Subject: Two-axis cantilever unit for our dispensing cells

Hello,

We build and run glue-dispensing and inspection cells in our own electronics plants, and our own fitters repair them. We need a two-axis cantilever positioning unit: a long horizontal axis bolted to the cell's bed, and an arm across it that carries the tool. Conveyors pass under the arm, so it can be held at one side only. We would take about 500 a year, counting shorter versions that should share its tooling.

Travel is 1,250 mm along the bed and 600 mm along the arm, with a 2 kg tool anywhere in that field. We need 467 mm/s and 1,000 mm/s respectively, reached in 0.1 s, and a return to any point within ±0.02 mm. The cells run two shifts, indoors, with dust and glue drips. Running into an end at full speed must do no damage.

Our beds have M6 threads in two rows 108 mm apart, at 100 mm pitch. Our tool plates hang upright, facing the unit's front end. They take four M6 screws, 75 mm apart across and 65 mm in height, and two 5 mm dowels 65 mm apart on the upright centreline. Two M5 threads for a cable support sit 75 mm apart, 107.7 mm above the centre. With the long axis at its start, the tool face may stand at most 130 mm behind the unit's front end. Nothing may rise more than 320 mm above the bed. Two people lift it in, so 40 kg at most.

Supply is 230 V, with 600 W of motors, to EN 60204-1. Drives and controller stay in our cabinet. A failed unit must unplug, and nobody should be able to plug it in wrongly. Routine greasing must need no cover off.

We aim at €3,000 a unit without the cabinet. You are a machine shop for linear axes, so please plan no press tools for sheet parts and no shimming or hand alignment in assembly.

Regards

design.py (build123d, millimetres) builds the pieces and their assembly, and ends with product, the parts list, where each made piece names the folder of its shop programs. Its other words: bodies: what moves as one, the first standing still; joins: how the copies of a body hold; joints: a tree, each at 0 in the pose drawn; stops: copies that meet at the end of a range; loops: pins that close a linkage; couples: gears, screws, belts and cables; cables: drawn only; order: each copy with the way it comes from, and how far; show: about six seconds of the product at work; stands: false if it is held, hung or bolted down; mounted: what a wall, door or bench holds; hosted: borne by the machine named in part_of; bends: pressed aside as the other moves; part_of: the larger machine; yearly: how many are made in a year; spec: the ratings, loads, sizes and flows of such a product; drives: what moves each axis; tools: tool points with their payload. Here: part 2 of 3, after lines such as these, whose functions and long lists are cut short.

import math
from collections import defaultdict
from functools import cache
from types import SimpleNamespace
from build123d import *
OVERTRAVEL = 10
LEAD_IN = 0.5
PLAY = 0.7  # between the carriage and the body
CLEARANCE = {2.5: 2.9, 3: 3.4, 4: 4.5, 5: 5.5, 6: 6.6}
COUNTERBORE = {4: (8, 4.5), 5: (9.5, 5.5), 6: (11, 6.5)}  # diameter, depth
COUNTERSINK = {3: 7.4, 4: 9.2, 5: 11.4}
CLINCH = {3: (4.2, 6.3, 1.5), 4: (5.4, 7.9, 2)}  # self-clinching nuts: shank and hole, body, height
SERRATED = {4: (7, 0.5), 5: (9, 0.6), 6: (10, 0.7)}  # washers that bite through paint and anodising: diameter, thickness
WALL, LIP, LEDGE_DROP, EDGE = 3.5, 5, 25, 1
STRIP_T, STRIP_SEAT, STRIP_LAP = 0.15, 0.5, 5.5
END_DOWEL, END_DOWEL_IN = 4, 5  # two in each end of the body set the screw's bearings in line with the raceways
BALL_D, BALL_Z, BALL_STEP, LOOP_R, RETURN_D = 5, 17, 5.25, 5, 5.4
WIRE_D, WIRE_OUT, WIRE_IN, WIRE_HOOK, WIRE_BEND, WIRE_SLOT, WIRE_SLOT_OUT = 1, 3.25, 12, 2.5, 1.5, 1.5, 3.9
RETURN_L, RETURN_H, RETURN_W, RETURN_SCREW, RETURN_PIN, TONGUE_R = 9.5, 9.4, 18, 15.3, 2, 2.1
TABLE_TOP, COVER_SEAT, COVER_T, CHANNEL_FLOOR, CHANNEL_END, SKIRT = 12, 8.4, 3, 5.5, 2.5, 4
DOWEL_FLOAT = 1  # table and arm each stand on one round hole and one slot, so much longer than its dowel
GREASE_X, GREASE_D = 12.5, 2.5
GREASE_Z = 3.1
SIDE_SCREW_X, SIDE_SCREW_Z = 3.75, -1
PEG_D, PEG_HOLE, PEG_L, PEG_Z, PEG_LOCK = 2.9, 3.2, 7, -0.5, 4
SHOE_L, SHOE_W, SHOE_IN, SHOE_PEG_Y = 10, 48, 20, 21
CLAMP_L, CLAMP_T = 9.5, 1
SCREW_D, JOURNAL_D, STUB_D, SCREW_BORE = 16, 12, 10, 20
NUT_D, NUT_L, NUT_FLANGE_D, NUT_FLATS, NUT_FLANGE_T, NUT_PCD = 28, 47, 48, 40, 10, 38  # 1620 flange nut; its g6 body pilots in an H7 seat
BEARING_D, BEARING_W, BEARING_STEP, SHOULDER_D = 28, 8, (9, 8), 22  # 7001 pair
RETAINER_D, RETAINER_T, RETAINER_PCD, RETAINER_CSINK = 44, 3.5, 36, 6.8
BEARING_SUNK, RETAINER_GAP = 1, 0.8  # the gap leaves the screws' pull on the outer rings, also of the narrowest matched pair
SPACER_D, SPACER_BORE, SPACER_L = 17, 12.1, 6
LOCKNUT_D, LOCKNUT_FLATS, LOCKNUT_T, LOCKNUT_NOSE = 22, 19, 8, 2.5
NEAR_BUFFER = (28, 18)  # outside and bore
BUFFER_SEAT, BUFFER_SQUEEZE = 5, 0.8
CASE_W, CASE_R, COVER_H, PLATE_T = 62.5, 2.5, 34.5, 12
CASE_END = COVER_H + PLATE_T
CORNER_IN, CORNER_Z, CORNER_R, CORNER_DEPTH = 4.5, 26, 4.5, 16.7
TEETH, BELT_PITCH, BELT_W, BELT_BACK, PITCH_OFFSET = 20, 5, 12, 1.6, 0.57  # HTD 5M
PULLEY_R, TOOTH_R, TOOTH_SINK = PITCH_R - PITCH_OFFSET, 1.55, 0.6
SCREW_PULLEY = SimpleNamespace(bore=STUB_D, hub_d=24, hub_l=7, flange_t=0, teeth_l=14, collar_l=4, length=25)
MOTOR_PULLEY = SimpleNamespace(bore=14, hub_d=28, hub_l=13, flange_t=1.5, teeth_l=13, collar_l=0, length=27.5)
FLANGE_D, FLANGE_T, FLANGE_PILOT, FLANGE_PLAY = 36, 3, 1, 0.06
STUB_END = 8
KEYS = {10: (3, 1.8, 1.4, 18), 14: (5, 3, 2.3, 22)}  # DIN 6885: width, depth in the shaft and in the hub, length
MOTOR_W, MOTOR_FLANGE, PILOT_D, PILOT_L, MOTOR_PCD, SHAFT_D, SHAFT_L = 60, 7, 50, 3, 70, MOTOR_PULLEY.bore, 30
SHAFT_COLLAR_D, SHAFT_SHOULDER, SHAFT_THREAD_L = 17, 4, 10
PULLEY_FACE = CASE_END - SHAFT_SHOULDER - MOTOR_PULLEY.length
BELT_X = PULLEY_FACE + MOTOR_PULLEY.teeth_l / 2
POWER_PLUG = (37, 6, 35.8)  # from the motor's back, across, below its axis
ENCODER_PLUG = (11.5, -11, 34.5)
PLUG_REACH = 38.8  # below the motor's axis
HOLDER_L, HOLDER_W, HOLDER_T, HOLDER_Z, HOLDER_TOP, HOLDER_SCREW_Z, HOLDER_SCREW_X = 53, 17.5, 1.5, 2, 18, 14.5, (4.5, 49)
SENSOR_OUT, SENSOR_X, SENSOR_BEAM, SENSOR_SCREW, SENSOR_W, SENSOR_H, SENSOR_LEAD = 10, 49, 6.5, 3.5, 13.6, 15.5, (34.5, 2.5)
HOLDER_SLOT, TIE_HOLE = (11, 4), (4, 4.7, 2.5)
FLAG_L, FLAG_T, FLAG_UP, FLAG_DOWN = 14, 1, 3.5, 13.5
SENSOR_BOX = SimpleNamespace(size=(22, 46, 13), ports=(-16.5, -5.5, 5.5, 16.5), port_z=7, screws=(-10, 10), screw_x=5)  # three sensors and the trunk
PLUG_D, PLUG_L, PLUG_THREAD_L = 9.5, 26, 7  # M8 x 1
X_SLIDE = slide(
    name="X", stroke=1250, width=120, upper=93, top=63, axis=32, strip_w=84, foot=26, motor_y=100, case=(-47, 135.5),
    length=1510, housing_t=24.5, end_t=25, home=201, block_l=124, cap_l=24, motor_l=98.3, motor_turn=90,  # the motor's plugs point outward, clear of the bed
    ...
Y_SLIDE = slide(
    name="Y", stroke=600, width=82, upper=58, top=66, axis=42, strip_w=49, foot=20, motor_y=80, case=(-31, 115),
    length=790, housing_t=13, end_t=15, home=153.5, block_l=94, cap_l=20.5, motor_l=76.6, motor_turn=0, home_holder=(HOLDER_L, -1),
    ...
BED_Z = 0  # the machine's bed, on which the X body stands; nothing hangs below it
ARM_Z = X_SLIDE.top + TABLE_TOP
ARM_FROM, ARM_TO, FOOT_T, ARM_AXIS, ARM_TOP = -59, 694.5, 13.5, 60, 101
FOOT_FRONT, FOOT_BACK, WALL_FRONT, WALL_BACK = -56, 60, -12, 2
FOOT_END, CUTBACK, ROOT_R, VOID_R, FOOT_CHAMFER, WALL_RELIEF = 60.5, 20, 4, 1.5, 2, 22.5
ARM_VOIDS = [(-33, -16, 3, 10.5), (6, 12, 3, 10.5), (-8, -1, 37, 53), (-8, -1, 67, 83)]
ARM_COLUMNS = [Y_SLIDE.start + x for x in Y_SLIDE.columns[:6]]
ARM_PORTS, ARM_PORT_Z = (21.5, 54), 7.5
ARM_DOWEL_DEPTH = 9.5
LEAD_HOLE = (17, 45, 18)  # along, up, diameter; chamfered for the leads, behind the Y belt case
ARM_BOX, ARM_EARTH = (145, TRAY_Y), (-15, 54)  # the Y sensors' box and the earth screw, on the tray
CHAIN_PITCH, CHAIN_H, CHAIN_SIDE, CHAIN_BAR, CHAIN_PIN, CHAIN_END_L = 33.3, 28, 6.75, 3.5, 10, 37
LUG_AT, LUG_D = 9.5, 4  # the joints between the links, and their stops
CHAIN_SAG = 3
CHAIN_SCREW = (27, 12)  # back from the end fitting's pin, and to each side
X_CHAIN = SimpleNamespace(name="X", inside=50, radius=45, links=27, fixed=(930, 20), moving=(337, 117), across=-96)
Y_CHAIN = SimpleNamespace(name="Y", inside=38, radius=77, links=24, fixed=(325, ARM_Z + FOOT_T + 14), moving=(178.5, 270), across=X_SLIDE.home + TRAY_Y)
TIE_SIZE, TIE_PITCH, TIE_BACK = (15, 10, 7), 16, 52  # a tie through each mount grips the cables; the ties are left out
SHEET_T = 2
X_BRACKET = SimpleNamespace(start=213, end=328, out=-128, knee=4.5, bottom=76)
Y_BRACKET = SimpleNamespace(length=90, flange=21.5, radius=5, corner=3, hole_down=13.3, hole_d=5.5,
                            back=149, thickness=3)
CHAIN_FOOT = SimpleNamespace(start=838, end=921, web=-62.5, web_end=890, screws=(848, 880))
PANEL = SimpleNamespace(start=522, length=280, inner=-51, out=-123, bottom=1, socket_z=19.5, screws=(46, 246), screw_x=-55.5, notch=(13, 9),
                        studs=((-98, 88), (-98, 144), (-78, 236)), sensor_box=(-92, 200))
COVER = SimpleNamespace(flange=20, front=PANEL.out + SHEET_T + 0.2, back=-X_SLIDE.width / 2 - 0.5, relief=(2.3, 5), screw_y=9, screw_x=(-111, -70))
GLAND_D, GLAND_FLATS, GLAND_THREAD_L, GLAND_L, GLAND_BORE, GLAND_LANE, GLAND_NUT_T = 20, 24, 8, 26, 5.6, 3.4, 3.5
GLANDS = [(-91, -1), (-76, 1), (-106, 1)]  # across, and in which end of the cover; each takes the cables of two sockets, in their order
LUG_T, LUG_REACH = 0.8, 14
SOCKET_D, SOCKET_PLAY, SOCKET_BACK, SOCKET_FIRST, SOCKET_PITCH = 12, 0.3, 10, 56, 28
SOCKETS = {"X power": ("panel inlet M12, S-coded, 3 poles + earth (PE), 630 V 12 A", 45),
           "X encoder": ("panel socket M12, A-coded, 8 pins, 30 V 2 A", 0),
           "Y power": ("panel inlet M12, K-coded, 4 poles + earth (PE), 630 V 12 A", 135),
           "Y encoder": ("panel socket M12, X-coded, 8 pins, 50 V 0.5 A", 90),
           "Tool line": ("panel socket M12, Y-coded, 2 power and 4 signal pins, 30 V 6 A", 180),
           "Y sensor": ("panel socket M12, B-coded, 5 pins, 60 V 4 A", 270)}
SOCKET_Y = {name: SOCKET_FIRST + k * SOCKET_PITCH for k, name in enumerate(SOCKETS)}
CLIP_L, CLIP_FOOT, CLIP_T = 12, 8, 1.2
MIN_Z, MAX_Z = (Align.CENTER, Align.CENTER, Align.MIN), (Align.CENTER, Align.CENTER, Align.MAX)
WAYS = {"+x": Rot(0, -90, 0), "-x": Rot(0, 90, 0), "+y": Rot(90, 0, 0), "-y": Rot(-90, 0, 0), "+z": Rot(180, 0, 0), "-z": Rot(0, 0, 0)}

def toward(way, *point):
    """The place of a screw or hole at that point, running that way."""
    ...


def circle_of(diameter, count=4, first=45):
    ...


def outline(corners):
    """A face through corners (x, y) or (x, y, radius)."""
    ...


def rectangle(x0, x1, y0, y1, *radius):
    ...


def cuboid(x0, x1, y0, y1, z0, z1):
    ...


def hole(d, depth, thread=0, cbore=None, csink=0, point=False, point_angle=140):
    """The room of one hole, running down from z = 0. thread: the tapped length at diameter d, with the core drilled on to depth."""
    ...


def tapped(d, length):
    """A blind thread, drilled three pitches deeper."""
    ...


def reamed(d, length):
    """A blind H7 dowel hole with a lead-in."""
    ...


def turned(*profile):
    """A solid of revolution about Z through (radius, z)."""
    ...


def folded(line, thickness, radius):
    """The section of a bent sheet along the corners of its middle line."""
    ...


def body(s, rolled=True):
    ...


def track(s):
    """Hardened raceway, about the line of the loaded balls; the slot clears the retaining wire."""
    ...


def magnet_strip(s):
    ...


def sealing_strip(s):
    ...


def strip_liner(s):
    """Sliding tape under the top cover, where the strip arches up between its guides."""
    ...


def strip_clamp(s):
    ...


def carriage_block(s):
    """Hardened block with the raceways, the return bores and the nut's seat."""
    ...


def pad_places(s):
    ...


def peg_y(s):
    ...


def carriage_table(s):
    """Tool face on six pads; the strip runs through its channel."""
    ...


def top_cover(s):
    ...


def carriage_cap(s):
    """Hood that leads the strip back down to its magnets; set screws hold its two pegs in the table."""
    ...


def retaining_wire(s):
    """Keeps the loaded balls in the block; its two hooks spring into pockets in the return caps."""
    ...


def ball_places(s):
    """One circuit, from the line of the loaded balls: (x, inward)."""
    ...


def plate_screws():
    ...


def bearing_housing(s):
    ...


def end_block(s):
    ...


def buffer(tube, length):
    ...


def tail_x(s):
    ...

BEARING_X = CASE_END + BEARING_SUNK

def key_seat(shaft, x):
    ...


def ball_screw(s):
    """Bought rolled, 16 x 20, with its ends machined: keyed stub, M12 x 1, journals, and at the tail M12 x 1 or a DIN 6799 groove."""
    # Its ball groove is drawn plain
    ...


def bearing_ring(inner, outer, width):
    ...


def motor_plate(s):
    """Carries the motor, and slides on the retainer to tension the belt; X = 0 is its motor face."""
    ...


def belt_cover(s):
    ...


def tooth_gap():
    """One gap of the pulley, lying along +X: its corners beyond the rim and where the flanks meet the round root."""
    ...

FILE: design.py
def pulley(p):
    """HTD 5M, 20 teeth, with a DIN 6885 keyway. The hub's end is on Z = 0. The flanged one is clamped against its shaft's shoulder, the other has two set screws."""
    bore, hub, teeth, (centre, root, mouth), (key, _, keyway, _) = p.bore / 2, p.hub_d / 2, p.hub_l + p.flange_t, tooth_gap(), KEYS[p.bore]
    flange = [(FLANGE_D / 2, p.hub_l), (FLANGE_D / 2, teeth)] if p.flange_t else []
    collar = [(hub, teeth + p.teeth_l), (hub, p.length)] if p.collar_l else []
    with BuildPart() as part:
        add(turned((bore + LEAD_IN, 0), (hub - LEAD_IN, 0), (hub, LEAD_IN), (hub, p.hub_l), *flange, (PULLEY_R, teeth), (PULLEY_R, teeth + p.teeth_l), *collar,
                   (bore, p.length), (bore, LEAD_IN)))
        with BuildSketch(Plane.XY.offset(teeth)):
            with PolarLocations(0, TEETH):
                Polygon((root[0], -root[1]), (mouth[0], -mouth[1]), mouth, root, align=None)
            with PolarLocations(centre, TEETH):
                Circle(TOOTH_R)
        extrude(amount=p.teeth_l, mode=Mode.SUBTRACT)
        add(cuboid(0, bore + keyway, -key / 2, key / 2, 0, p.length), mode=Mode.SUBTRACT)
        if not p.flange_t:
            with Locations(toward("-x", hub, 0, p.hub_l / 2), toward("-y", 0, hub, p.hub_l / 2)):
                add(hole(4, hub - bore + 1), mode=Mode.SUBTRACT)
    return part.part


def make_pulley_flange():
    """The motor pulley's outer flange and clamping washer; its nose pilots in the pulley's bore."""
    bore, nose, rim = CLEARANCE[5] / 2, (SHAFT_D - FLANGE_PLAY) / 2, FLANGE_D / 2
    with BuildPart() as part:
        add(turned((bore, -FLANGE_PILOT), (nose - 0.3, -FLANGE_PILOT), (nose, 0.3 - FLANGE_PILOT), (nose, 0), (rim, 0),
                   (rim, FLANGE_T - LEAD_IN), (rim - LEAD_IN, FLANGE_T), (bore, FLANGE_T)))
    return part.part


def belt(s):
    """Bought endless belt, lying in XY round the pulleys at X = 0 and at the motor."""
    inside, centre = PULLEY_R + 0.02, PULLEY_R - TOOTH_SINK + 0.1
    spans = [(k * BELT_PITCH, side * centre) for k in range(1, round(s.motor_y / BELT_PITCH)) for side in (-1, 1)]
    wraps = [(x + (s.motor_y if way else 0), y) for way in (0, 1) for x, y in circle_of(2 * centre, TEETH, 90 - 180 * way)[:TEETH // 2 + 1]]
    with BuildPart() as part:
        with BuildSketch():
            with Locations((s.motor_y / 2, 0)):
                SlotCenterToCenter(s.motor_y, 2 * (inside + BELT_BACK))
                SlotCenterToCenter(s.motor_y, 2 * inside, mode=Mode.SUBTRACT)
            with Locations(*spans, *wraps):
                Circle(TOOTH_R - 0.1)
        extrude(amount=BELT_W / 2, both=True)
    return part.part


def motor(s):
    """Bought servo motor with its encoder cap and plugs; X = 0 is its flange."""
    half, back = MOTOR_W / 2, s.motor_l
    with BuildPart() as part:
        with BuildSketch(Plane.YZ):
            RectangleRounded(MOTOR_W, MOTOR_W, 1.5)
            with Locations(*circle_of(MOTOR_PCD)):
                Circle(CLEARANCE[5] / 2, mode=Mode.SUBTRACT)
        extrude(amount=back)
        with BuildSketch(Plane.YZ):
            Circle(PILOT_D / 2 - 0.02)
        extrude(amount=-PILOT_L)
        with BuildSketch(Plane.YZ.offset(MOTOR_FLANGE)):
            with Locations(*[(y + math.copysign(5, y), z + math.copysign(5, z)) for y, z in circle_of(MOTOR_PCD)]):
                RectangleRounded(19.6, 19.6, 4.8)
        extrude(amount=back, mode=Mode.SUBTRACT)
        with BuildSketch(Plane.YZ.offset(back - 24.6)):
            Rectangle(MOTOR_W + 2, MOTOR_W + 2)
            Rectangle(MOTOR_W - 1, MOTOR_W - 1, mode=Mode.SUBTRACT)
        extrude(amount=0.6, mode=Mode.SUBTRACT)
        for turn in range(0, 360, 90):
            with Locations(Rot(turn, 0, 0)):
                add(cuboid(back - 28, back - 20, 12.5, 20.5, half - 6, half), mode=Mode.SUBTRACT)
                add(cuboid(back - 17, back, 12.5, 20.5, half - 1.5, half), mode=Mode.SUBTRACT)
                add(cuboid(back - 20, back, -20.5, -12, half - 6, half), mode=Mode.SUBTRACT)
                add(toward("-x", back - 28, 16.5, half - 3) * turned((0, 0), (2.7, 0), (2.7, 2.2), (0, 2.2)))
                add(toward("-x", back - 20, -16.2, half - 3) * turned((0, 0), (2.7, 0), (2.7, 2.8), (0, 2.8)))
        x, y, _ = POWER_PLUG
        add(cuboid(back - x - 10, back - x + 9, y - 13.6, y + 14, 1 - half, -half - 3))
        add(cuboid(back - x - 4, back - x + 4, y - 7.6, y + 7.6, -half, -PLUG_REACH))
        x, y, _ = ENCODER_PLUG
        add(cuboid(back - 23, back, y - 8.5, y + 15.5, 7 - half, -half - 1.2))
        with Locations(Pos(back - x, y, -half) * Rot(0, 0, 8)):
            Box(14, 17.5, 7.3, align=MAX_Z)
        with Locations(toward("+x", -PILOT_L, 0, 0)):
            add(hole(SHAFT_COLLAR_D + 0.08, back - 25), mode=Mode.SUBTRACT)
    return part.part


def rotor(s):
    with BuildPart() as part:
        with BuildSketch(Plane.YZ.offset(-SHAFT_L)):
            Circle(SHAFT_D / 2 - 0.01)
        extrude(amount=SHAFT_L - SHAFT_SHOULDER)
        with BuildSketch(Plane.YZ.offset(-SHAFT_SHOULDER)):
            Circle(SHAFT_COLLAR_D / 2 - 0.01)
        extrude(amount=SHAFT_SHOULDER + s.motor_l - 25.2 - PILOT_L)
        chamfer(part.edges().sort_by(Axis.X)[0], LEAD_IN)
        with Locations(toward("+x", -SHAFT_L, 0, 0)):
            add(tapped(5, SHAFT_THREAD_L), mode=Mode.SUBTRACT)
        add(key_seat(SHAFT_D, 1.5 - SHAFT_L), mode=Mode.SUBTRACT)
    return part.part


def key(shaft):
    width, _, _, length = KEYS[shaft]
    with BuildPart() as part:
        with BuildSketch():
            with Locations((length / 2, 0)):
                SlotOverall(length, width)
        extrude(amount=width)
    return part.part


# ---------------------------------------------------------------------------------------------------------------------
# Sensors
# ---------------------------------------------------------------------------------------------------------------------
def holder_line():
    middle = HOLDER_T / 2
    return [(-middle, HOLDER_TOP), (-middle, HOLDER_Z + middle), (-HOLDER_W, HOLDER_Z + middle)]


def sensor_holder(way):
    """Angle against the body's wall (Y = 0), Z from the ledge; way = -1 is the other hand."""
    t, shelf = HOLDER_T, HOLDER_Z + HOLDER_T
    with BuildPart() as part:
        with BuildSketch(Plane.YZ):
            add(folded(holder_line(), t, t))
        extrude(amount=HOLDER_L)
        add(cuboid(0, HOLDER_SLOT[0], -SENSOR_OUT - HOLDER_SLOT[1] / 2, -SENSOR_OUT + HOLDER_SLOT[1] / 2, 0, shelf), mode=Mode.SUBTRACT)
        with Locations(*[(TIE_HOLE[0], side * TIE_HOLE[1] - SENSOR_OUT, shelf) for side in (-1, 1)]):
            add(hole(TIE_HOLE[2], t), mode=Mode.SUBTRACT)
        with Locations(*[(SENSOR_X, side * SENSOR_SCREW - SENSOR_OUT, shelf) for side in (-1, 1)]):
            add(hole(CLINCH[3][0], t), mode=Mode.SUBTRACT)
        with Locations(*[toward("+y", x, -t, HOLDER_SCREW_Z) for x in HOLDER_SCREW_X]):
            add(hole(CLEARANCE[3], t), mode=Mode.SUBTRACT)
        if way < 0:
            mirror(about=Plane.YZ, mode=Mode.REPLACE)
    return part.part


def make_sensor():
    """Bought slotted optical switch with its lead's sleeve; the origin lies between its screws."""
    half = SENSOR_W / 2
    with BuildPart() as part:
        with BuildSketch():
            Polygon((-3.2, half), (-12, half), (-16.5, 2.8), (-16.5, -2.8), (-12, -half), (-3.2, -half), align=None)
        extrude(amount=6)
        add(cuboid(-4, 3.8, -half, half, 0, 3))
        for side in (-1, 1):
            add(cuboid(-SENSOR_BEAM - 3.3, -SENSOR_BEAM + 3.3, side * 2.5, side * half, 5, SENSOR_H))
        with Locations(toward("-x", -16, 0, SENSOR_LEAD[1])):
            Cylinder(2, SENSOR_LEAD[0] - 16, align=MAX_Z)
        with Locations((0, SENSOR_SCREW, 3), (0, -SENSOR_SCREW, 3)):
            add(hole(CLEARANCE[3], 3), mode=Mode.SUBTRACT)
    return part.part


def sensor_box_screws(place):
    return [tuple((place * Pos(SENSOR_BOX.screw_x, y)).position)[:2] for y in SENSOR_BOX.screws]


def make_sensor_box():
    """Bought potted splitter that gathers a slide's three sensors into one cable; its sockets face -X."""
    b = SENSOR_BOX
    with BuildPart() as part:
        Box(*b.size, align=MIN_Z)
        fillet(part.edges().filter_by(Axis.Z), 1)
        with Locations(*[toward("+x", -b.size[0] / 2, y, b.port_z) for y in b.ports]):
            add(hole(8, PLUG_THREAD_L + 2), mode=Mode.SUBTRACT)
        with Locations(*[(x, y, b.size[2]) for x, y in sensor_box_screws(Pos())]):
            add(hole(CLEARANCE[3], b.size[2]), mode=Mode.SUBTRACT)
    return part.part


def plug(pins):
    """Keyed M8 plug, moulded onto its lead."""
    with BuildPart() as part:
        add(turned((0, -PLUG_THREAD_L), (4, -PLUG_THREAD_L), (4, 0), (PLUG_D / 2, 0), (PLUG_D / 2, PLUG_L - 8), (3, PLUG_L), (0, PLUG_L)))
        with Locations(WAYS["+z"] * Pos(0, 0, PLUG_THREAD_L)):
            add(hole(5.5, 5), mode=Mode.SUBTRACT)
        with Locations(*[(x, y, 1 - PLUG_THREAD_L) for x, y in circle_of(3.4, pins + 1)[1:]]):
            Cylinder(0.4, 5, align=MIN_Z)
    return part.part


def clip(d):
    """Self-adhesive clip that holds two cables to a wall (X = 0), one above the other from Z = 0."""
    out, top = d + 0.2 + CLIP_T, 2 * d + 2
    with BuildPart() as part:
        with BuildSketch(Plane.XZ):
            Polygon((0, -CLIP_FOOT), (0, 0), (CLIP_T - out, 0), (CLIP_T - out, top - 1.5), (CLIP_T - out + 0.8, top - 0.8), (CLIP_T - out, top), (-out, top),
                    (-out, -CLIP_T), (-CLIP_T, -CLIP_FOOT), align=None)
        extrude(amount=CLIP_L / 2, both=True)
    return part.part


# ---------------------------------------------------------------------------------------------------------------------
# Arm bracket and sheet brackets
# ---------------------------------------------------------------------------------------------------------------------
def arm_section():
    low, high = ARM_AXIS - WALL_RELIEF, ARM_AXIS + WALL_RELIEF
    return [(FOOT_FRONT, 0), (FOOT_BACK, 0), (FOOT_BACK, FOOT_T, 1), (WALL_BACK, FOOT_T, 2), (WALL_BACK, ARM_TOP, 1), (WALL_FRONT, ARM_TOP), (WALL_FRONT, high), (WALL_FRONT + 1, high),
            (WALL_FRONT + 1, low), (WALL_FRONT, low), (WALL_FRONT, FOOT_T, ROOT_R), (FOOT_FRONT + FOOT_CHAMFER, FOOT_T), (FOOT_FRONT, FOOT_T - FOOT_CHAMFER)]


def chain_screws(c, end):
    """An end fitting's two screws, along the chain and across it."""
    return [(end[0] - CHAIN_SCREW[0], c.across + side * CHAIN_SCREW[1]) for side in (-1, 1)]


def tie_places(c, end):
    return [(end[0] - TIE_BACK, c.across + k * TIE_PITCH) for k in (-1, 0, 1)]


def by_chain(c, along, across):
    return (across, along) if c is X_CHAIN else (along, across)


def chain_nuts(c, end=None):
    """Under a chain's moving end, or the end given: (thread, x, y)."""
    end = end or c.moving
    return [(d, *by_chain(c, *p)) for d, places in ((4, chain_screws(c, end)), (3, tie_places(c, end))) for p in places]


def make_arm_bracket():
    x_pads, home = pad_places(X_SLIDE), X_SLIDE.home
    with BuildPart() as part:
        with BuildSketch(Plane.YZ.offset(ARM_FROM)):
            add(outline(arm_section()))
            for void in ARM_VOIDS:
                add(outline(rectangle(*void, VOID_R)), mode=Mode.SUBTRACT)
        extrude(amount=ARM_TO - ARM_FROM)
        with BuildSketch():
            add(outline(rectangle(FOOT_END, ARM_TO + 2 * CUTBACK, FOOT_FRONT - 2 * CUTBACK, FOOT_FRONT + CUTBACK, CUTBACK)))
        extrude(amount=FOOT_T, mode=Mode.SUBTRACT)
        with Locations(*[(x, y, FOOT_T) for y, x in x_pads if y]):
            add(hole(CLEARANCE[6], FOOT_T, cbore=COUNTERBORE[6]), mode=Mode.SUBTRACT)
        with Locations(toward("+z", X_SLIDE.pad_y, 0, 0)):
            add(reamed(X_SLIDE.pad_dowel, ARM_DOWEL_DEPTH), mode=Mode.SUBTRACT)
        with BuildSketch():
            with Locations((-X_SLIDE.pad_y, 0)):
                SlotOverall(X_SLIDE.pad_dowel + DOWEL_FLOAT, X_SLIDE.pad_dowel)
        extrude(amount=ARM_DOWEL_DEPTH, mode=Mode.SUBTRACT)
        with Locations(*[toward("-y", x, WALL_BACK, ARM_AXIS + side * Y_SLIDE.hole_y) for x in ARM_COLUMNS for side in (-1, 1)]):
            add(hole(CLEARANCE[6], WALL_BACK - WALL_FRONT, cbore=COUNTERBORE[6]), mode=Mode.SUBTRACT)
        with Locations(*[toward("+y", x, WALL_FRONT + 1, ARM_AXIS) for x in ARM_COLUMNS[:2]]):
            add(reamed(Y_SLIDE.dowel, 8), mode=Mode.SUBTRACT)
        with Locations(toward("-y", LEAD_HOLE[0], WALL_BACK, LEAD_HOLE[1])):
            add(hole(LEAD_HOLE[2], WALL_BACK - WALL_FRONT, csink=LEAD_HOLE[2] + 2 * EDGE), mode=Mode.SUBTRACT)
        with Locations(toward("+y", LEAD_HOLE[0], WALL_FRONT, LEAD_HOLE[1])):
            add(hole(LEAD_HOLE[2], 3, csink=LEAD_HOLE[2] + 4 * EDGE), mode=Mode.SUBTRACT)
        with Locations(*[toward("+x", ARM_FROM, y, ARM_PORT_Z) for y in ARM_PORTS]):
            add(tapped(5, 11.5), mode=Mode.SUBTRACT)
        with Locations(*[(x, y - home, FOOT_T) for x, y in chain_screws(Y_CHAIN, Y_CHAIN.fixed)]):
            add(tapped(4, 8), mode=Mode.SUBTRACT)
        with Locations(*[(x, y - home, FOOT_T) for x, y in tie_places(Y_CHAIN, Y_CHAIN.fixed)]):
            add(tapped(3, 7), mode=Mode.SUBTRACT)
        with Locations(*[(x, y, FOOT_T) for x, y in sensor_box_screws(Pos(*ARM_BOX))]):
            add(tapped(3, 8), mode=Mode.SUBTRACT)
        with Locations((*ARM_EARTH, FOOT_T)):
            add(tapped(4, 8), mode=Mode.SUBTRACT)
    return part.part


def x_bracket_line():
    b, top, side = X_BRACKET, X_CHAIN.moving[1] - CHAIN_H / 2 - SHEET_T / 2, ARM_FROM - SHEET_T / 2
    return [(b.out, top), (side - b.knee, top), (side, top - b.knee), (side, b.bottom)]


def make_x_chain_bracket():
    """Carries the X chain's moving end; drawn in the robot's frame."""
    b, top = X_BRACKET, X_CHAIN.moving[1] - CHAIN_H / 2
    with BuildPart() as part:
        with BuildSketch(Plane.XZ.offset(-b.end)):
            add(folded(x_bracket_line(), SHEET_T, SHEET_T))
        extrude(amount=b.end - b.start)
        with Locations(*[toward("-x", ARM_FROM, X_SLIDE.home + y, ARM_Z + ARM_PORT_Z) for y in ARM_PORTS]):
            add(hole(CLEARANCE[5], SHEET_T), mode=Mode.SUBTRACT)
        for d, x, y in chain_nuts(X_CHAIN):
            with Locations((x, y, top)):
                add(hole(CLINCH[d][0], SHEET_T), mode=Mode.SUBTRACT)
    return part.part


def x_foot_line():
    f, top, low = CHAIN_FOOT, X_SLIDE.ledge + SHEET_T / 2, X_CHAIN.fixed[1] - CHAIN_H / 2 - SHEET_T / 2
    return [(PANEL.inner, top), (f.web, top), (f.web, low), (X_BRACKET.out, low)]


def make_x_chain_foot():
    """Carries the X chain's fixed end on the X body's ledge; drawn in the robot's frame."""
    f, ledge, top = CHAIN_FOOT, X_SLIDE.ledge, X_CHAIN.fixed[1] - CHAIN_H / 2
    with BuildPart() as part:
        with BuildSketch(Plane.XZ.offset(-f.end)):
            add(folded(x_foot_line(), SHEET_T, SHEET_T))
        extrude(amount=f.end - f.start)
        add(cuboid(f.web - 3.5, PANEL.inner + 1, f.web_end, f.end + 1, 0, ledge + 2 * SHEET_T), mode=Mode.SUBTRACT)
        with Locations(*[toward("+z", PANEL.screw_x, y, ledge) for y in f.screws]):
            add(hole(CLEARANCE[4], SHEET_T), mode=Mode.SUBTRACT)
        for d, x, y in chain_nuts(X_CHAIN, X_CHAIN.fixed):
            with Locations((x, y, top)):
                add(hole(CLINCH[d][0], SHEET_T), mode=Mode.SUBTRACT)
    return part.part


WALL_Y = X_SLIDE.home + WALL_FRONT
TOOL_Y = WALL_Y - Y_SLIDE.top - TABLE_TOP
Y_BRACKET_TOP = Y_CHAIN.moving[1] - CHAIN_H / 2
TOOL_SOCKET_X = Y_CHAIN.moving[0] - CHAIN_SCREW[0]


def y_bracket_line():
    t = Y_BRACKET.thickness
    return [(TOOL_Y + Y_BRACKET.back, Y_BRACKET_TOP - t / 2), (TOOL_Y + t / 2, Y_BRACKET_TOP - t / 2), (TOOL_Y + t / 2, Y_BRACKET_TOP - Y_BRACKET.flange)]


def y_bracket_holes():
    """Through its top: (x, y, diameter)."""
    return [*[(x, y, CLINCH[d][0]) for d, x, y in chain_nuts(Y_CHAIN)], (TOOL_SOCKET_X, Y_CHAIN.across, CLEARANCE[3])]


def make_y_chain_bracket():
    """Carries the Y chain's moving end. Its flange lies in the tool face's plane, and is bolted to the user's tool plate. Drawn in the robot's frame."""
    b = Y_BRACKET
    with BuildPart() as part:
        with BuildSketch(Plane.YZ.offset(Y_SLIDE.home)):
            add(folded(y_bracket_line(), b.thickness, b.radius))
        extrude(amount=b.length / 2, both=True)
        fillet(part.edges().filter_by(Axis.Y).group_by(Axis.Z)[0], b.corner)
        with Locations(*[toward("+y", Y_SLIDE.home + side * Y_SLIDE.pad_x, TOOL_Y, Y_BRACKET_TOP - b.hole_down) for side in (-1, 1)]):
            add(hole(b.hole_d, b.thickness), mode=Mode.SUBTRACT)
        for x, y, d in y_bracket_holes():
            with Locations((x, y, Y_BRACKET_TOP)):
                add(hole(d, b.thickness), mode=Mode.SUBTRACT)
    return part.part


def panel_notches():
    """Where the X body's mounting screws stand under the panel's edge."""
    return [y for y in (X_SLIDE.start + x - PANEL.start for x in X_SLIDE.columns) if 0 < y < PANEL.length]


def panel_line():
    top, side = X_SLIDE.ledge + SHEET_T / 2, PANEL.out + SHEET_T / 2
    return [(PANEL.inner, top), (side, top), (side, PANEL.bottom)]


PANEL_BOX = Pos(*PANEL.sensor_box, X_SLIDE.ledge + SHEET_T) * Rot(0, 0, 90)


def cover_screws():
    return [(x, y) for y in (COVER.screw_y, PANEL.length - COVER.screw_y) for x in COVER.screw_x]


def panel_holes():
    """Through its top: (x, y, diameter)."""
    screws = [*[(PANEL.screw_x, y) for y in PANEL.screws], *PANEL.studs, *cover_screws()]
    return [*[(x, y, CLEARANCE[4]) for x, y in screws], *[(x, y, CLINCH[3][0]) for x, y in sensor_box_screws(PANEL_BOX)]]


def make_socket_panel():
    """Where the cabinet's cables plug in; Y from its start."""
    with BuildPart() as part:
        with BuildSketch(Plane.XZ):
            add(folded(panel_line(), SHEET_T, SHEET_T))
        extrude(amount=-PANEL.length)
        for x, y, d in panel_holes():
            with Locations(toward("+z", x, y, X_SLIDE.ledge)):
                add(hole(d, SHEET_T), mode=Mode.SUBTRACT)
        width, depth = PANEL.notch
        for y in panel_notches():
            add(cuboid(PANEL.inner - depth, PANEL.inner, y - width / 2, y + width / 2, X_SLIDE.ledge, X_SLIDE.ledge + SHEET_T), mode=Mode.SUBTRACT)
        with Locations(*[toward("+x", PANEL.out, y, PANEL.socket_z) for y in SOCKET_Y.values()]):
            add(hole(SOCKET_D + SOCKET_PLAY, SHEET_T), mode=Mode.SUBTRACT)
    return part.part


def cover_wall(end):
    """The outside of the socket cover's first (-1) or last (1) wall."""
    return PANEL.length / 2 + end * (PANEL.length / 2 - COVER.flange)


def cover_line():
    top, floor, first, last = X_SLIDE.ledge - SHEET_T / 2, PANEL.bottom + SHEET_T / 2, cover_wall(-1) + SHEET_T / 2, cover_wall(1) - SHEET_T / 2
    return [(0, top), (first, top), (first, floor), (last, floor), (last, top), (PANEL.length, top)]


def make_socket_cover():
    """Floor and end walls of the socket box; every cable leaves through a gland in them."""
    width, depth = COVER.relief
    with BuildPart() as part:
        with BuildSketch(Plane.YZ.offset(COVER.front)):
            add(folded(cover_line(), SHEET_T, SHEET_T))
        extrude(amount=COVER.back - COVER.front, dir=(1, 0, 0))
        add(cuboid(COVER.front, COVER.front + width, 0, PANEL.length, X_SLIDE.ledge - depth, X_SLIDE.ledge), mode=Mode.SUBTRACT)
        with Locations(*[(x, y, X_SLIDE.ledge) for x, y in cover_screws()]):
            add(hole(CLINCH[4][0], SHEET_T), mode=Mode.SUBTRACT)
        with Locations(*[toward("-y" if end > 0 else "+y", x, cover_wall(end), PANEL.socket_z) for x, end in GLANDS]):
            add(hole(GLAND_D + SOCKET_PLAY, SHEET_T), mode=Mode.SUBTRACT)
    return part.part


# ---------------------------------------------------------------------------------------------------------------------
# Cable chains, bought. A link has its eye at X = 0 and its pins at X = pitch; +Z is the inside of the loop.
# ---------------------------------------------------------------------------------------------------------------------
def chain_bend(c):
    """The angle at which one link stops against the next."""
    return math.degrees(2 * math.asin(CHAIN_PITCH / (2 * c.radius))) + CHAIN_SAG


def chain_piece(c, eye, pin):
    """A link, or with one end only an end fitting."""
    inner, r, bend = c.inside / 2, CHAIN_H / 2, chain_bend(c)
    split_y, outer = inner + CHAIN_SIDE / 2, inner + CHAIN_SIDE
    length = CHAIN_PITCH if eye and pin else CHAIN_END_L
    nose = r * math.tan(math.radians(bend + 2))
    bar = length / 2 if eye and pin else 14 if eye else length - 14
    with BuildPart() as part:
        with BuildSketch(Plane.XZ.offset(split_y + 0.1)):
            Polygon(*([(0, -r), (length - 4, -r), (length - 4, 0), (length - 4 - nose / 2, r), (0, r)] if pin else rectangle(0, length, -r, r)), align=None)
            if eye:
                Circle(r)
                Circle(CHAIN_PIN / 2 + 0.1, mode=Mode.SUBTRACT)
            if pin:
                with Locations((length, 0)):
                    Circle(r + 0.3, mode=Mode.SUBTRACT)
        extrude(amount=outer - split_y - 0.1)
        with BuildSketch(Plane.XZ.offset(inner)):
            Polygon(*([(4, -r), (length, -r), (length, r), (4 + nose / 2, r), (4, 0)] if eye else rectangle(0, length, -r, r)), align=None)
            if pin:
                with Locations((length, 0)):
                    Circle(r)
            if eye:
                Circle(r + 0.3, mode=Mode.SUBTRACT)
        extrude(amount=split_y - 0.1 - inner)
        add(cuboid(r + 0.4 if eye else 0, length - r - 0.4 if pin else length, -inner, -outer, -r, r))
        if pin:
            with Locations(toward("-y", length, -inner, 0)):
                Cylinder(CHAIN_PIN / 2, CHAIN_SIDE - 0.8, align=MAX_Z)
            with Locations(toward("-y", length - LUG_AT, -inner, 0)):
                Cylinder(LUG_D / 2, CHAIN_SIDE / 2 + 1.6, align=MAX_Z)
        if eye:
            with BuildSketch(Plane.XZ.offset(split_y)):
                SlotArc(Edge.make_circle(LUG_AT, start_angle=180 - bend, end_angle=180 + CHAIN_SAG), LUG_D + 0.1)
            extrude(amount=1.9, mode=Mode.SUBTRACT)
        if not (eye and pin):
            with BuildSketch(Plane.XZ.offset(outer)):
                with Locations((22.5 if eye else length - 22.5, -1.2)):
                    Rectangle(10, 10)
            extrude(amount=-3, mode=Mode.SUBTRACT)
        mirror(about=Plane.XZ)
        if eye and pin:
            with Locations((bar, 0, r - CHAIN_BAR / 2), (bar, 0, CHAIN_BAR / 2 - r)):
                Box(12, c.inside + 1, CHAIN_BAR)
        else:
            side, mouth, way = (1, length, -1) if eye else (-1, 0, 1)
            add(cuboid(mouth, mouth + way * 22, -inner - 0.5, inner + 0.5, side * r, side * (r - CHAIN_BAR)))
            add(cuboid(mouth + way * 17, mouth + way * 26, -inner - 0.5, inner + 0.5, -side * r, -side * (r - CHAIN_BAR)))
            for y in (-CHAIN_SCREW[1], 0, CHAIN_SCREW[1]):
                with Locations(toward("+z" if eye else "-z", mouth + way * (length - CHAIN_SCREW[0]), y, side * (r - CHAIN_BAR))):
                    add(hole(CLEARANCE[4], CHAIN_BAR, csink=COUNTERSINK[4] if y else 0), mode=Mode.SUBTRACT)
    return part.part


@cache
def chain_pins(name, travel):
    """The pins from the fixed to the moving end, (along, up): a level run, the loop, a slope and a level link."""
    c = X_CHAIN if name == "X" else Y_CHAIN
    r, end = c.radius, (c.moving[0] + travel, c.moving[1])

    def lay(loop):
        rise = (end[0] + CHAIN_PITCH - loop, end[1] - c.fixed[1] - 2 * r)
        slope = math.atan2(rise[1], rise[0]) % math.tau
        legs = [(loop - c.fixed[0], 0), (slope * r, 1 / r), (math.hypot(*rise), 0), (abs(math.pi - slope) * r, math.copysign(1 / r, math.pi - slope)), (math.inf, 0)]

        def point(run):
            (x, z), heading = c.fixed, 0
            for length, curve in legs:
                step = min(run, length)
                chord = 2 * math.sin(step * curve / 2) / curve if curve else step
                x, z = x + chord * math.cos(heading + step * curve / 2), z + chord * math.sin(heading + step * curve / 2)
                heading, run = heading + step * curve, run - step
            return x, z

        pins, run = [c.fixed], 0
        for _ in range(c.links):
            run += CHAIN_PITCH
            for _ in range(6):
                run += CHAIN_PITCH - math.dist(point(run), pins[-1])
            pins.append(point(run))
        return pins

    loop = (end[0] + c.fixed[0] + c.links * CHAIN_PITCH - math.pi * r) / 2
    for _ in range(14):
        loop += (end[0] - lay(loop)[-1][0]) / 2
    return lay(loop)


def chain_headings(c, travel=0):
    pins = chain_pins(c.name, travel)
    return [(math.degrees(math.atan2(b[1] - a[1], b[0] - a[0])) + 90) % 360 - 90 for a, b in zip(pins, pins[1:])]


def chain_bends(c, travel=0):
    headings = chain_headings(c, travel)
    return [b - a for a, b in zip([0, *headings], headings)]


def make_tie_mount():
    length, width, height = TIE_SIZE
    with BuildPart() as part:
        Box(length, width, 4, align=MIN_Z)
        with GridLocations(length - 2.5, width - 2.5, 2, 2):
            Box(2.5, 2.5, height, align=MIN_Z)
        Hole(CLEARANCE[3] / 2)
    return part.part


# ---------------------------------------------------------------------------------------------------------------------
# Standard parts
# ---------------------------------------------------------------------------------------------------------------------
def with_socket(profile, top, across_flats, depth):
    with BuildPart() as part:
        add(turned(*profile))
        with BuildSketch(Plane.XY.offset(top)):
            RegularPolygon(across_flats / 2, 6, major_radius=False)
        extrude(amount=-depth, mode=Mode.SUBTRACT)
    return part.part


def shank(d, length):
    return [(d / 2, 0.12 * d - length), (0.38 * d, -length), (0, -length)]


@cache
def cap_screw(d, length):
    head, flats = {2.5: (4.5, 2), 3: (5.5, 2.5), 4: (7, 3), 5: (8.5, 4), 6: (10, 5)}[d]
    return with_socket([(0, d), (head / 2 - d / 12, d), (head / 2, 0.9 * d), (head / 2, 0), (d / 2, 0), *shank(d, length)], d, flats, 0.55 * d)


@cache
def button_screw(d, length):
    head, flats, top = 1.9 * d, {3: 2, 4: 2.5, 5: 3}[d], 0.55 * d
    return with_socket([(0, top), (0.21 * head, top), (0.45 * head, 0.4 * top), (head / 2, 0.15 * top), (head / 2, 0), (d / 2, 0), *shank(d, length)], top, flats, 0.6 * top)


@cache
def countersunk_screw(d, length):
    return with_socket([(0, 0), (1.12 * d, 0), (d / 2, -0.62 * d), *shank(d, length)], 0, {3: 2, 4: 2.5, 5: 3}[d], 0.44 * d)


@cache
def set_screw(d, length):
    return with_socket([(0, 0), (d / 2, 0), *shank(d, length)], 0, d / 2, d / 2)


@cache
def dowel(d, length):
    with BuildPart() as part:
        Cylinder(d / 2, length, align=MIN_Z)
        chamfer(part.edges().filter_by(GeomType.CIRCLE), d / 10)
    return part.part


@cache
def thin_nut(d, flats, thickness):
    with BuildPart() as part:
        with BuildSketch():
            RegularPolygon(flats / 2, 6, major_radius=False)
            Circle(d / 2, mode=Mode.SUBTRACT)
        extrude(amount=thickness)
    return part.part


def serrated_washer(d):
    """Its ribs are left out."""
    return bearing_ring(d + 0.3, *SERRATED[d])


def make_gland():
    """Its seal clamps two cables side by side."""
    with BuildPart() as part:
        add(turned((0, -GLAND_THREAD_L), (GLAND_D / 2, -GLAND_THREAD_L), (GLAND_D / 2, 8), (11.5, 8), (11.5, GLAND_L - 6), (9, GLAND_L), (0, GLAND_L)))
        with BuildSketch():
            RegularPolygon(GLAND_FLATS / 2, 6, major_radius=False)
        extrude(amount=4)
        with Locations((GLAND_LANE, 0), (-GLAND_LANE, 0)):
            Hole(GLAND_BORE / 2)
    return part.part


def make_lock_nut():
    """Bearing lock nut; its own set screw presses a brass pad onto the thread."""
    flats = LOCKNUT_T - LOCKNUT_NOSE
    with BuildPart() as part:
        with BuildSketch():
            Circle(LOCKNUT_D / 2)
            Rectangle(LOCKNUT_FLATS, LOCKNUT_FLATS, mode=Mode.INTERSECT)
        extrude(amount=flats)
        Cylinder(SPACER_D / 2, LOCKNUT_T, align=MIN_Z)
        Hole(JOURNAL_D / 2)
        with BuildSketch(Plane((LOCKNUT_FLATS / 2, 0, flats / 2), z_dir=(1, 0, 0))):
            RegularPolygon(0.75, 6, major_radius=False)
        extrude(amount=-1.5, mode=Mode.SUBTRACT)
    return part.part


@cache
def clinch_nut(d):
    shank_d, body_d, height = CLINCH[d]
    with BuildPart() as part:
        add(turned((d / 2, -0.9), (shank_d / 2, -0.9), (shank_d / 2, 0), (body_d / 2, 0), (body_d / 2, height), (d / 2, height)))
    return part.part


def make_earth_lug():
    with BuildPart() as part:
        with BuildSketch():
            Circle(4)
            Rectangle(3.4, LUG_REACH, align=(Align.CENTER, Align.MAX))
            Circle(2.15, mode=Mode.SUBTRACT)
        extrude(amount=LUG_T)
        add(cuboid(-1.7, 1.7, -LUG_REACH, 6 - LUG_REACH, 0, 3.4))
    return part.part


def nylon_nut():
    with BuildPart() as part:
        with BuildSketch():
            RegularPolygon(3.5, 6, major_radius=False)
        extrude(amount=3.2)
        Cylinder(3.2, 5, align=MIN_Z)
        Hole(2)
    return part.part


def make_circlip():
    with BuildPart() as part:
        with BuildSketch():
            Circle(8)
            Circle(4, mode=Mode.SUBTRACT)
            Polygon((0, -3.3), (3, -3.3), (9, -4.2), (9, 4.2), (3, 3.3), (0, 3.3), align=None, mode=Mode.SUBTRACT)
        extrude(amount=1)
    return part.part


def make_ball():
    with BuildPart() as part:
        Sphere(BALL_D / 2)
    return part.part


def grease_nipple(cone):
    """M4, with a cone head or a low dome."""
    head = [(0.7, 11), (1.8, 11), (2.9, 9.6), (2.9, 8.6), (2, 7.6), (2, 6.5), (3, 6), (3, 0)] if cone else [(0.7, 3.8), (1.6, 3.7), (2.6, 2.9), (3, 2), (3, 0)]
    with BuildPart() as part:
        add(turned(*head, (2, 0), (2, -4.5), (0.7, -4.5)))
    return part.part

def socket(name):
    """Keyed panel socket, held by a nut from behind. Its pins are left out."""
    thread, key = SOCKET_D, SOCKETS[name][1]
    with BuildPart() as part:
        add(turned((0, 3), (thread / 2 - 1, 3), (thread / 2 - 1, 11), (thread / 2, 11), (thread / 2, 2.5), (thread / 2 + 2.5, 2.5), (thread / 2 + 2.5, 0), (thread / 2, 0),
                   (thread / 2, -SOCKET_BACK), (0, -SOCKET_BACK)))
        add(cuboid(thread / 2 - 1.8, thread / 2 - 0.5, -0.6, 0.6, 3, 10).rotate(Axis.Z, key))
    return part.part


def make_tool_socket():
    """The tool line's keyed socket in the mouth of the Y chain."""
    with BuildPart() as part:
        Box(18, 12, 14, align=MIN_Z)
        with Locations(WAYS["+z"]):
            add(hole(3, 6.5), mode=Mode.SUBTRACT)
        add(cuboid(-9, -3.5, -4, 4, 6.5, 12.5), mode=Mode.SUBTRACT)
    return part.part


# ---------------------------------------------------------------------------------------------------------------------
# The pieces in their two sizes or hands
# ---------------------------------------------------------------------------------------------------------------------
def make_x_body(): return body(X_SLIDE)
def make_y_body(): return body(Y_SLIDE)
def make_x_track(): return track(X_SLIDE)
def make_y_track(): return track(Y_SLIDE)
def make_x_magnet_strip(): return magnet_strip(X_SLIDE)
def make_y_magnet_strip(): return magnet_strip(Y_SLIDE)
def make_x_sealing_strip(): return sealing_strip(X_SLIDE)
def make_y_sealing_strip(): return sealing_strip(Y_SLIDE)
def make_x_strip_liner(): return strip_liner(X_SLIDE)
def make_y_strip_liner(): return strip_liner(Y_SLIDE)
def make_x_strip_clamp(): return strip_clamp(X_SLIDE)
def make_y_strip_clamp(): return strip_clamp(Y_SLIDE)
def make_x_carriage_block(): return carriage_block(X_SLIDE)
def make_y_carriage_block(): return carriage_block(Y_SLIDE)
def make_x_carriage_table(): return carriage_table(X_SLIDE)
def make_y_carriage_table(): return carriage_table(Y_SLIDE)
def make_x_top_cover(): return top_cover(X_SLIDE)
def make_y_top_cover(): return top_cover(Y_SLIDE)
def make_x_carriage_cap(): return carriage_cap(X_SLIDE)
def make_y_carriage_cap(): return carriage_cap(Y_SLIDE)
def make_x_retaining_wire(): return retaining_wire(X_SLIDE)
def make_y_retaining_wire(): return retaining_wire(Y_SLIDE)
def make_x_bearing_housing(): return bearing_housing(X_SLIDE)
def make_y_bearing_housing(): return bearing_housing(Y_SLIDE)
def make_x_end_block(): return end_block(X_SLIDE)
def make_y_end_block(): return end_block(Y_SLIDE)
def make_x_near_buffer(): return buffer(NEAR_BUFFER, X_SLIDE.near_l)
def make_y_near_buffer(): return buffer(NEAR_BUFFER, Y_SLIDE.near_l)
def make_x_far_buffer(): return buffer(X_SLIDE.far_buffer, X_SLIDE.far_l)
def make_y_far_buffer(): return buffer(Y_SLIDE.far_buffer, Y_SLIDE.far_l)
def make_x_ball_screw(): return ball_screw(X_SLIDE)
def make_y_ball_screw(): return ball_screw(Y_SLIDE)
def make_x_motor_plate(): return motor_plate(X_SLIDE)
def make_y_motor_plate(): return motor_plate(Y_SLIDE)
def make_x_belt_cover(): return belt_cover(X_SLIDE)
def make_y_belt_cover(): return belt_cover(Y_SLIDE)
def make_x_belt(): return belt(X_SLIDE)
def make_y_belt(): return belt(Y_SLIDE)
def make_x_motor(): return motor(X_SLIDE)
def make_y_motor(): return motor(Y_SLIDE)
def make_x_rotor(): return rotor(X_SLIDE)
def make_y_rotor(): return rotor(Y_SLIDE)
def make_screw_pulley(): return pulley(SCREW_PULLEY)
def make_motor_pulley(): return pulley(MOTOR_PULLEY)
def make_sensor_holder_right(): return sensor_holder(1)
def make_sensor_holder_left(): return sensor_holder(-1)


# ---------------------------------------------------------------------------------------------------------------------
# Layout: where each copy stands, what it moves with, and in which order it goes in
# ---------------------------------------------------------------------------------------------------------------------
X_FRAME = Rot(0, 0, 90)
ARM_FRAME = Pos(0, X_SLIDE.home, ARM_Z)
Y_FRAME = Pos(0, WALL_Y, ARM_Z + ARM_AXIS) * Rot(90, 0, 0)
PANEL_FRAME = Pos(0, PANEL.start, 0)
X_BOX, Y_BOX = PANEL_FRAME * PANEL_BOX, ARM_FRAME * Pos(*ARM_BOX, FOOT_T)
ARM_STUD = ARM_FRAME * Pos(*ARM_EARTH, FOOT_T)
ARM_LUG = ARM_STUD * Pos(0, 0, SERRATED[4][1]) * Rot(0, 0, -90)
UNIT = {"+x": (1, 0, 0), "-x": (-1, 0, 0), "+y": (0, 1, 0), "-y": (0, -1, 0), "+z": (0, 0, 1), "-z": (0, 0, -1)}
PLACES, BODIES = defaultdict(list), defaultdict(list, frame=[])
JOINS, JOINTS, STOPS, COUPLES, LOOPS, BENDS, CABLES = [], [], [], [], [], [], []


def point(frame, *local):
    return [round(v, 4) for v in (frame * Pos(*local)).position]


def on_bed(x, y, z):
    return [x, y, round(z + BED_Z, 4)]


def direction(frame, local):
    return [round(a - b, 4) for a, b in zip(point(frame, *(UNIT[local] if isinstance(local, str) else local)), point(frame, 0, 0, 0))]


class Bench:
    """Places copies in a frame, on a body, and keeps the steps that put them there."""

    def __init__(self, frame, body):
        self.frame, self.body, self.steps = frame, body, []

    def place(self, piece, *places, body=None):
        first = len(PLACES[piece]) + 1
        PLACES[piece] += [self.frame * p for p in places]
        names = [f"{piece}-{first + k}" for k in range(len(places))]
        BODIES[body or self.body] += names
        return names

    def put(self, names, side=None, travel=0, path=None):
        how = {"path": [direction(self.frame, move) for move in path]} if path else {"from": direction(self.frame, side), "travel": travel} if side else {}
        self.steps.append({"put": names, **how})
        return names

    def screws(self, piece, way, points, body=None, travel=40):
        return self.put(self.place(piece, *[toward(way, *p) for p in points], body=body), {"+": "-", "-": "+"}[way[0]] + way[1], travel)

    def bonding_screws(self, piece, d, way, points, travel=40):
        """The first of them stands on a serrated washer, and so earths one piece through the other."""
        self.screws(f"Serrated washer M{d}", way, points[:1], travel=travel)
        self.screws(piece, way, [Vector(points[0]) - Vector(UNIT[way]) * SERRATED[d][1], *points[1:]], travel=travel)

    def group(self, name, other, side=None, travel=0, path=None):
        self.steps.append({"group": name, "steps": other.steps})
        self.put(["@" + name], side, travel, path)


def join(names, other, how):
    JOINS.extend([name, other, how] for name in names)


def fit_block(s, frame, moving, screw):
    """The block with its two ball circuits, the nut and the screw."""
    # The block is filled on a dummy length of track, and pushed off it over the ramps into the body. The balls circulate; here they stand with the block
    n, b, end = s.name, Bench(frame, moving), s.block_l / 2
    flip = lambda side, at_end=1: Rot(0 if side > 0 else 180, 0, 0) * Rot(0, 0 if at_end > 0 else 180, 0)
    corners = lambda k: [Pos(s.home + k * end, side * s.ball_y, BALL_Z) * flip(side, k) for side in (-1, 1)]
    b.put(b.place(f"{n} carriage block", Pos(s.home, 0, 0)))
    ends = ((1, "+x", "-x"), (-1, "-x", "+x"))
    for k, side, _ in ends:
        b.put(b.place("Return guide", *[c * Pos(0, -LOOP_R, 0) for c in corners(k)]), side, 20)
    for k, side, _ in ends:
        for x, inward in sorted((p for p in ball_places(s) if (p[0] >= -end) == (k > 0)), key=lambda p: k * p[0]):
            b.put(b.place("Ball", *[Pos(s.home + x, y * (s.ball_y - inward), BALL_Z) for y in (-1, 1)]), side, end - k * x + 15)
    for k, side, way in ends:
        b.put(b.place("Return cap", *corners(k)), side, 20)
        b.screws("Cap screw M2.5x14", way, [(s.home + k * (end + RETURN_L), y * (s.ball_y - RETURN_SCREW), BALL_Z) for y in (-1, 1)])
    for y in (-1, 1):
        b.steps.append({"put": b.place(f"{n} retaining wire", Pos(s.home, y * (s.ball_y + WIRE_OUT), BALL_Z) * flip(y)), "in_place": "opened"})
    b.put(b.place(f"{n} ball nut", Pos(s.home - end, 0, s.axis)) + b.place(f"{n} ball screw", Pos(0, 0, s.axis), body=screw), "-x", s.end)
    b.screws("Cap screw M5x20", "+x", [(s.home - end - NUT_FLANGE_T, y, s.axis + z) for y, z in circle_of(NUT_PCD)])
    return b


def fit_drive(s, b, screw, rotor_body):
    """Motor plate, motor, pulleys, belt, the flange that keeps it on, and the cover."""
    n, axis, (width, depth, _, _) = s.name, s.axis, KEYS[STUB_D]
    b.put(b.place(f"{n} motor plate", Pos(CASE_END, 0, axis)), "-x", 60)
    b.bonding_screws("Cap screw M5x20", 5, "+x", [(COVER_H, y, axis + z) for y, z in plate_screws()])
    b.put(b.place("Key 3x3x18", Pos(STUB_END + 1, 0, axis + STUB_D / 2 - depth), body=screw), "+z", 40)
    driven = b.put(b.place("Screw pulley", Plane((STUB_END, 0, axis), x_dir=(0, 0, 1), z_dir=(1, 0, 0)).location, body=screw), "-x", 40)[0]
    hub = STUB_END + SCREW_PULLEY.hub_l / 2
    b.screws("Set screw M4x5", "-z", [(hub, 0, axis + STUB_D / 2 - depth + width + 5)], screw, 25)
    b.screws("Set screw M4x5", "+y", [(hub, -STUB_D / 2 - 5, axis)], screw, 25)
    m, flange = Bench(b.frame, b.body), Pos(CASE_END, s.motor_y, axis)
    m.put(m.place(f"{n} motor", flange * Rot(s.motor_turn, 0, 0)) + m.place(f"{n} rotor", flange, body=rotor_body))
    m.put(m.place("Key 5x5x22", flange * Pos(1.5 - SHAFT_L, 0, SHAFT_D / 2 - KEYS[SHAFT_D][1]), body=rotor_body), "+z", 40)
    b.group(f"{n} motor", m, path=[(34, 0, 0), (0, 0, 80)])
    b.bonding_screws("Cap screw M5x16", 5, "-x", [(CASE_END + MOTOR_FLANGE, s.motor_y + y, axis + z) for y, z in circle_of(MOTOR_PCD)], s.motor_l + 20)
    driver = b.put(b.place("Motor pulley", toward("+x", CASE_END - SHAFT_SHOULDER, s.motor_y, axis), body=rotor_body), "-x", 40)[0]
    # The belt slides on slack, with the plate at the inner end of its slots; a fixture then draws the plate out to 50 N a span, and its four screws hold it.
    b.put(b.place(f"{n} belt", Pos(BELT_X, 0, axis) * Plane.YZ.location), "-x", 40)
    b.screws("Pulley flange", "+x", [(PULLEY_FACE, s.motor_y, axis)], rotor_body, 20)
    b.screws("Cap screw M5x12", "+x", [(PULLEY_FACE - FLANGE_T, s.motor_y, axis)], rotor_body)
    b.put(b.place(f"{n} belt cover", Plane((COVER_H, 0, axis), x_dir=(0, 1, 0), z_dir=(-1, 0, 0)).location), "-x", 50)
    b.screws("Cap screw M3x25", "+x", [(CORNER_DEPTH, y, axis + z) for y, z in s.corners])
    COUPLES.append({"follows": rotor_body, "drive": screw, "between": [driver, driven], "belt": f"{n} belt-1"})


def fit_ends(s, b, screw):
    """Bearing housing and end block, each on two dowels and with its buffer pressed in beforehand, and the screw's bearings."""
    n, axis, along, tail = s.name, s.axis, WAYS["-x"], tail_x(s)
    ring = lambda piece, x, body=None: b.place(piece, Pos(x, 0, axis) * along, body=body)
    bearing = lambda kind, way, x: [b.place(f"{kind} bearing {part} ring", toward(way, x, 0, axis), body=on)[0] for part, on in (("outer", None), ("inner", screw))]
    depth, end_screw = COUNTERBORE[s.end_thread][1], "Cap screw M5x30" if s.end_thread == 5 else "Cap screw M4x20"
    for way, x in (("+x", s.start + END_DOWEL_IN), ("-x", s.end - END_DOWEL_IN)):
        join(b.screws("Dowel 4x10", way, [(x, y, z) for y, z in s.end_dowels], travel=20), f"{n} body-1", "press")
    h, e = Bench(b.frame, b.body), Bench(b.frame, b.body)
    housing = h.put(h.place(f"{n} bearing housing", Pos(s.start, 0, 0)))[0]
    near = h.put(ring(f"{n} near buffer", s.start + s.housing_spigot - BUFFER_SEAT), "+x", 20)
    join(near, housing, "press")
    block = e.put(e.place(f"{n} end block", Pos(s.end, 0, 0) * Rot(0, 0, 180)))[0]
    far = e.put(ring(f"{n} far buffer", s.end - s.end_spigot + BUFFER_SEAT - s.far_l), "-x", 20)
    join(far, block, "press")
    b.group(f"{n} bearing housing", h, "-x", 140)
    b.bonding_screws(end_screw, s.end_thread, "+x", [(CASE_END + depth, y, z) for y, z in s.end_screws])
    for way, x in (("+x", BEARING_X + 2 * BEARING_W), ("-x", BEARING_X)):
        b.put(bearing("Thrust", way, x), "-x", 60)
    b.put(b.place("Bearing retainer", toward("+x", CASE_END - RETAINER_GAP, 0, axis)), "-x", 50)
    b.screws("Countersunk screw M3x10", "+x", [(CASE_END - RETAINER_GAP - RETAINER_T, y, axis + z) for y, z in circle_of(RETAINER_PCD, first=0)])
    b.put(ring("Bearing spacer", BEARING_X - SPACER_L, screw), "-x", 50)
    b.put(ring("Lock nut", BEARING_X - SPACER_L - LOCKNUT_T, screw), "-x", 50)
    if s.tail.paired:
        for way, x in (("-x", tail), ("+x", tail + s.tail.width)):
            b.put(bearing("Thrust", way, x), "+x", 50)
        b.put(ring("Bearing spacer", tail + s.tail.width, screw), "+x", 30)
        b.put(b.place("Lock nut", toward("+x", tail + s.tail.width + SPACER_L + LOCKNUT_T, 0, axis), body=screw), "+x", 30)
    else:
        b.put(bearing("Tail", "-x", tail), "+x", 40)
        b.put(ring("Circlip", tail + s.tail.width, screw), "+z", 50)
    b.group(f"{n} end block", e, "+x", 90)
    b.screws(end_screw, "-x", [(s.end + s.end_t - depth, y, z) for y, z in s.end_screws])
    STOPS.append({"joint": n, "at": -OVERTRAVEL, "between": [f"{n} ball nut-1", near[0]]})
    STOPS.append({"joint": n, "at": s.stroke + OVERTRAVEL, "between": [f"{n} carriage block-1", far[0]]})


def fit_table(s, b, moving):
    """Table, strip, caps and cover."""
    n, top, home, end = s.name, s.top, s.home, s.block_l / 2
    floor, seat = top + CHANNEL_FLOOR, top - STRIP_SEAT
    pins = b.put(b.place("Dowel 4x10", *[Pos(home + x, y, top + PLAY - 6) for x, y in s.table_dowels], body=moving), "+z", 30)
    join(pins, f"{n} carriage block-1", "press")
    table = b.put(b.place(f"{n} carriage table", Pos(home, 0, 0), body=moving), "+z", 30)[0]
    pins = pins + b.screws("Countersunk screw M5x12", "-z", [(home + x, y, floor - 0.1) for x, y in s.table_screws], moving)
    shoes = b.put(b.place("Strip guide", *[Pos(home + k * (end - SHOE_IN), 0, floor) for k in (-1, 1)], body=moving), "+z", 20)
    strip = b.put(b.place(f"{n} sealing strip", Pos(s.start, 0, seat)), "+z", 30)[0]
    clamps = (s.start + CLAMP_L / 2, s.end - CLAMP_L / 2)
    b.put(b.place(f"{n} strip clamp", *[Pos(x, 0, seat + STRIP_T) for x in clamps]), "+z", 20)
    b.screws("Button screw M4x8", "-z", [(x, k * s.clamp_y, seat + STRIP_T + CLAMP_T) for x in clamps for k in (-1, 1)])
    caps = [b.put(b.place(f"{n} carriage cap", Pos(home + k * end, 0, top) * Rot(0, 0, 90 - 90 * k), body=moving), path=[((PEG_L + 1) * k, 0, 0), (0, 0, 30)])[0] for k in (-1, 1)]
    for way, y in (("+y", -1), ("-y", 1)):
        b.screws("Set screw M3x3", way, [(home + k * (end - PEG_LOCK), y * (peg_y(s) + PEG_D / 2 + 3), top + PEG_Z) for k in (-1, 1)], moving, 20)
    c, under = Bench(b.frame, moving), Pos(home, 0, top + COVER_SEAT)
    cover = c.put(c.place(f"{n} top cover", under))[0]
    join(c.put(c.place(f"{n} strip liner", under), "-z", 10), cover, "glue")
    b.group(f"{n} top cover", c, "+z", 20)
    b.screws("Countersunk screw M3x8", "-z", [(home + x, y, top + COVER_SEAT + COVER_T - 0.34) for x, y in s.cover_screws], moving)
    BENDS.extend([strip, other] for other in (table, f"{n} carriage block-1", *caps, *shoes, *pins))


def fit_sides(s, b, moving):
    """What is screwed to the table's sides: the nipples, the flag, and two screws in the other side's spare holes."""
    top, home = s.top, s.home
    for way, k in (("+y", -1), ("-y", 1)):
        b.screws("Cone nipple" if s is X_SLIDE else "Dome nipple", way, [(home + GREASE_X, k * s.recess_y, top + GREASE_Z)], moving)
    b.put(b.place("Flag", Pos(home, -s.recess_y, top + SIDE_SCREW_Z) * Rot(90, 0, 0), body=moving), "-y", 20)
    for way, y in (("+y", -s.recess_y - FLAG_T), ("-y", s.table_w / 2)):
        b.screws("Cap screw M3x8", way, [(home + k * SIDE_SCREW_X, y, top + SIDE_SCREW_Z) for k in (-1, 1)], moving)


def fit_sensors(s, b):
    shelf, y = s.ledge + HOLDER_Z + HOLDER_T, -s.flag_y
    for k, (x, way) in enumerate(s.holders):
        h = Bench(b.frame, b.body)
        holder = h.put(h.place("Sensor holder right" if way > 0 else "Sensor holder left", Pos(x, -s.upper / 2, s.ledge)))[0]
        nuts = h.place("Clinch nut M3", *[toward("+z", x + way * SENSOR_X, y + side * SENSOR_SCREW, shelf - HOLDER_T) for side in (-1, 1)])
        join(h.put(nuts, "-z", 10), holder, "press")
        h.put(h.place("Sensor", Pos(x + way * SENSOR_X, y, shelf) * Rot(0, 0, 90 - 90 * way)), "+z", 30)
        h.screws("Cap screw M3x6", "-z", [(x + way * SENSOR_X, y + side * SENSOR_SCREW, shelf + 3) for side in (-1, 1)])
        b.group(f"{s.name} sensor {k + 1}", h, path=[(-8 * way, 0, 0), (0, -30, 0)])
        b.screws("Button screw M3x5", "+y", [(x + way * d, -s.upper / 2 - HOLDER_T, s.ledge + HOLDER_SCREW_Z) for d in HOLDER_SCREW_X])
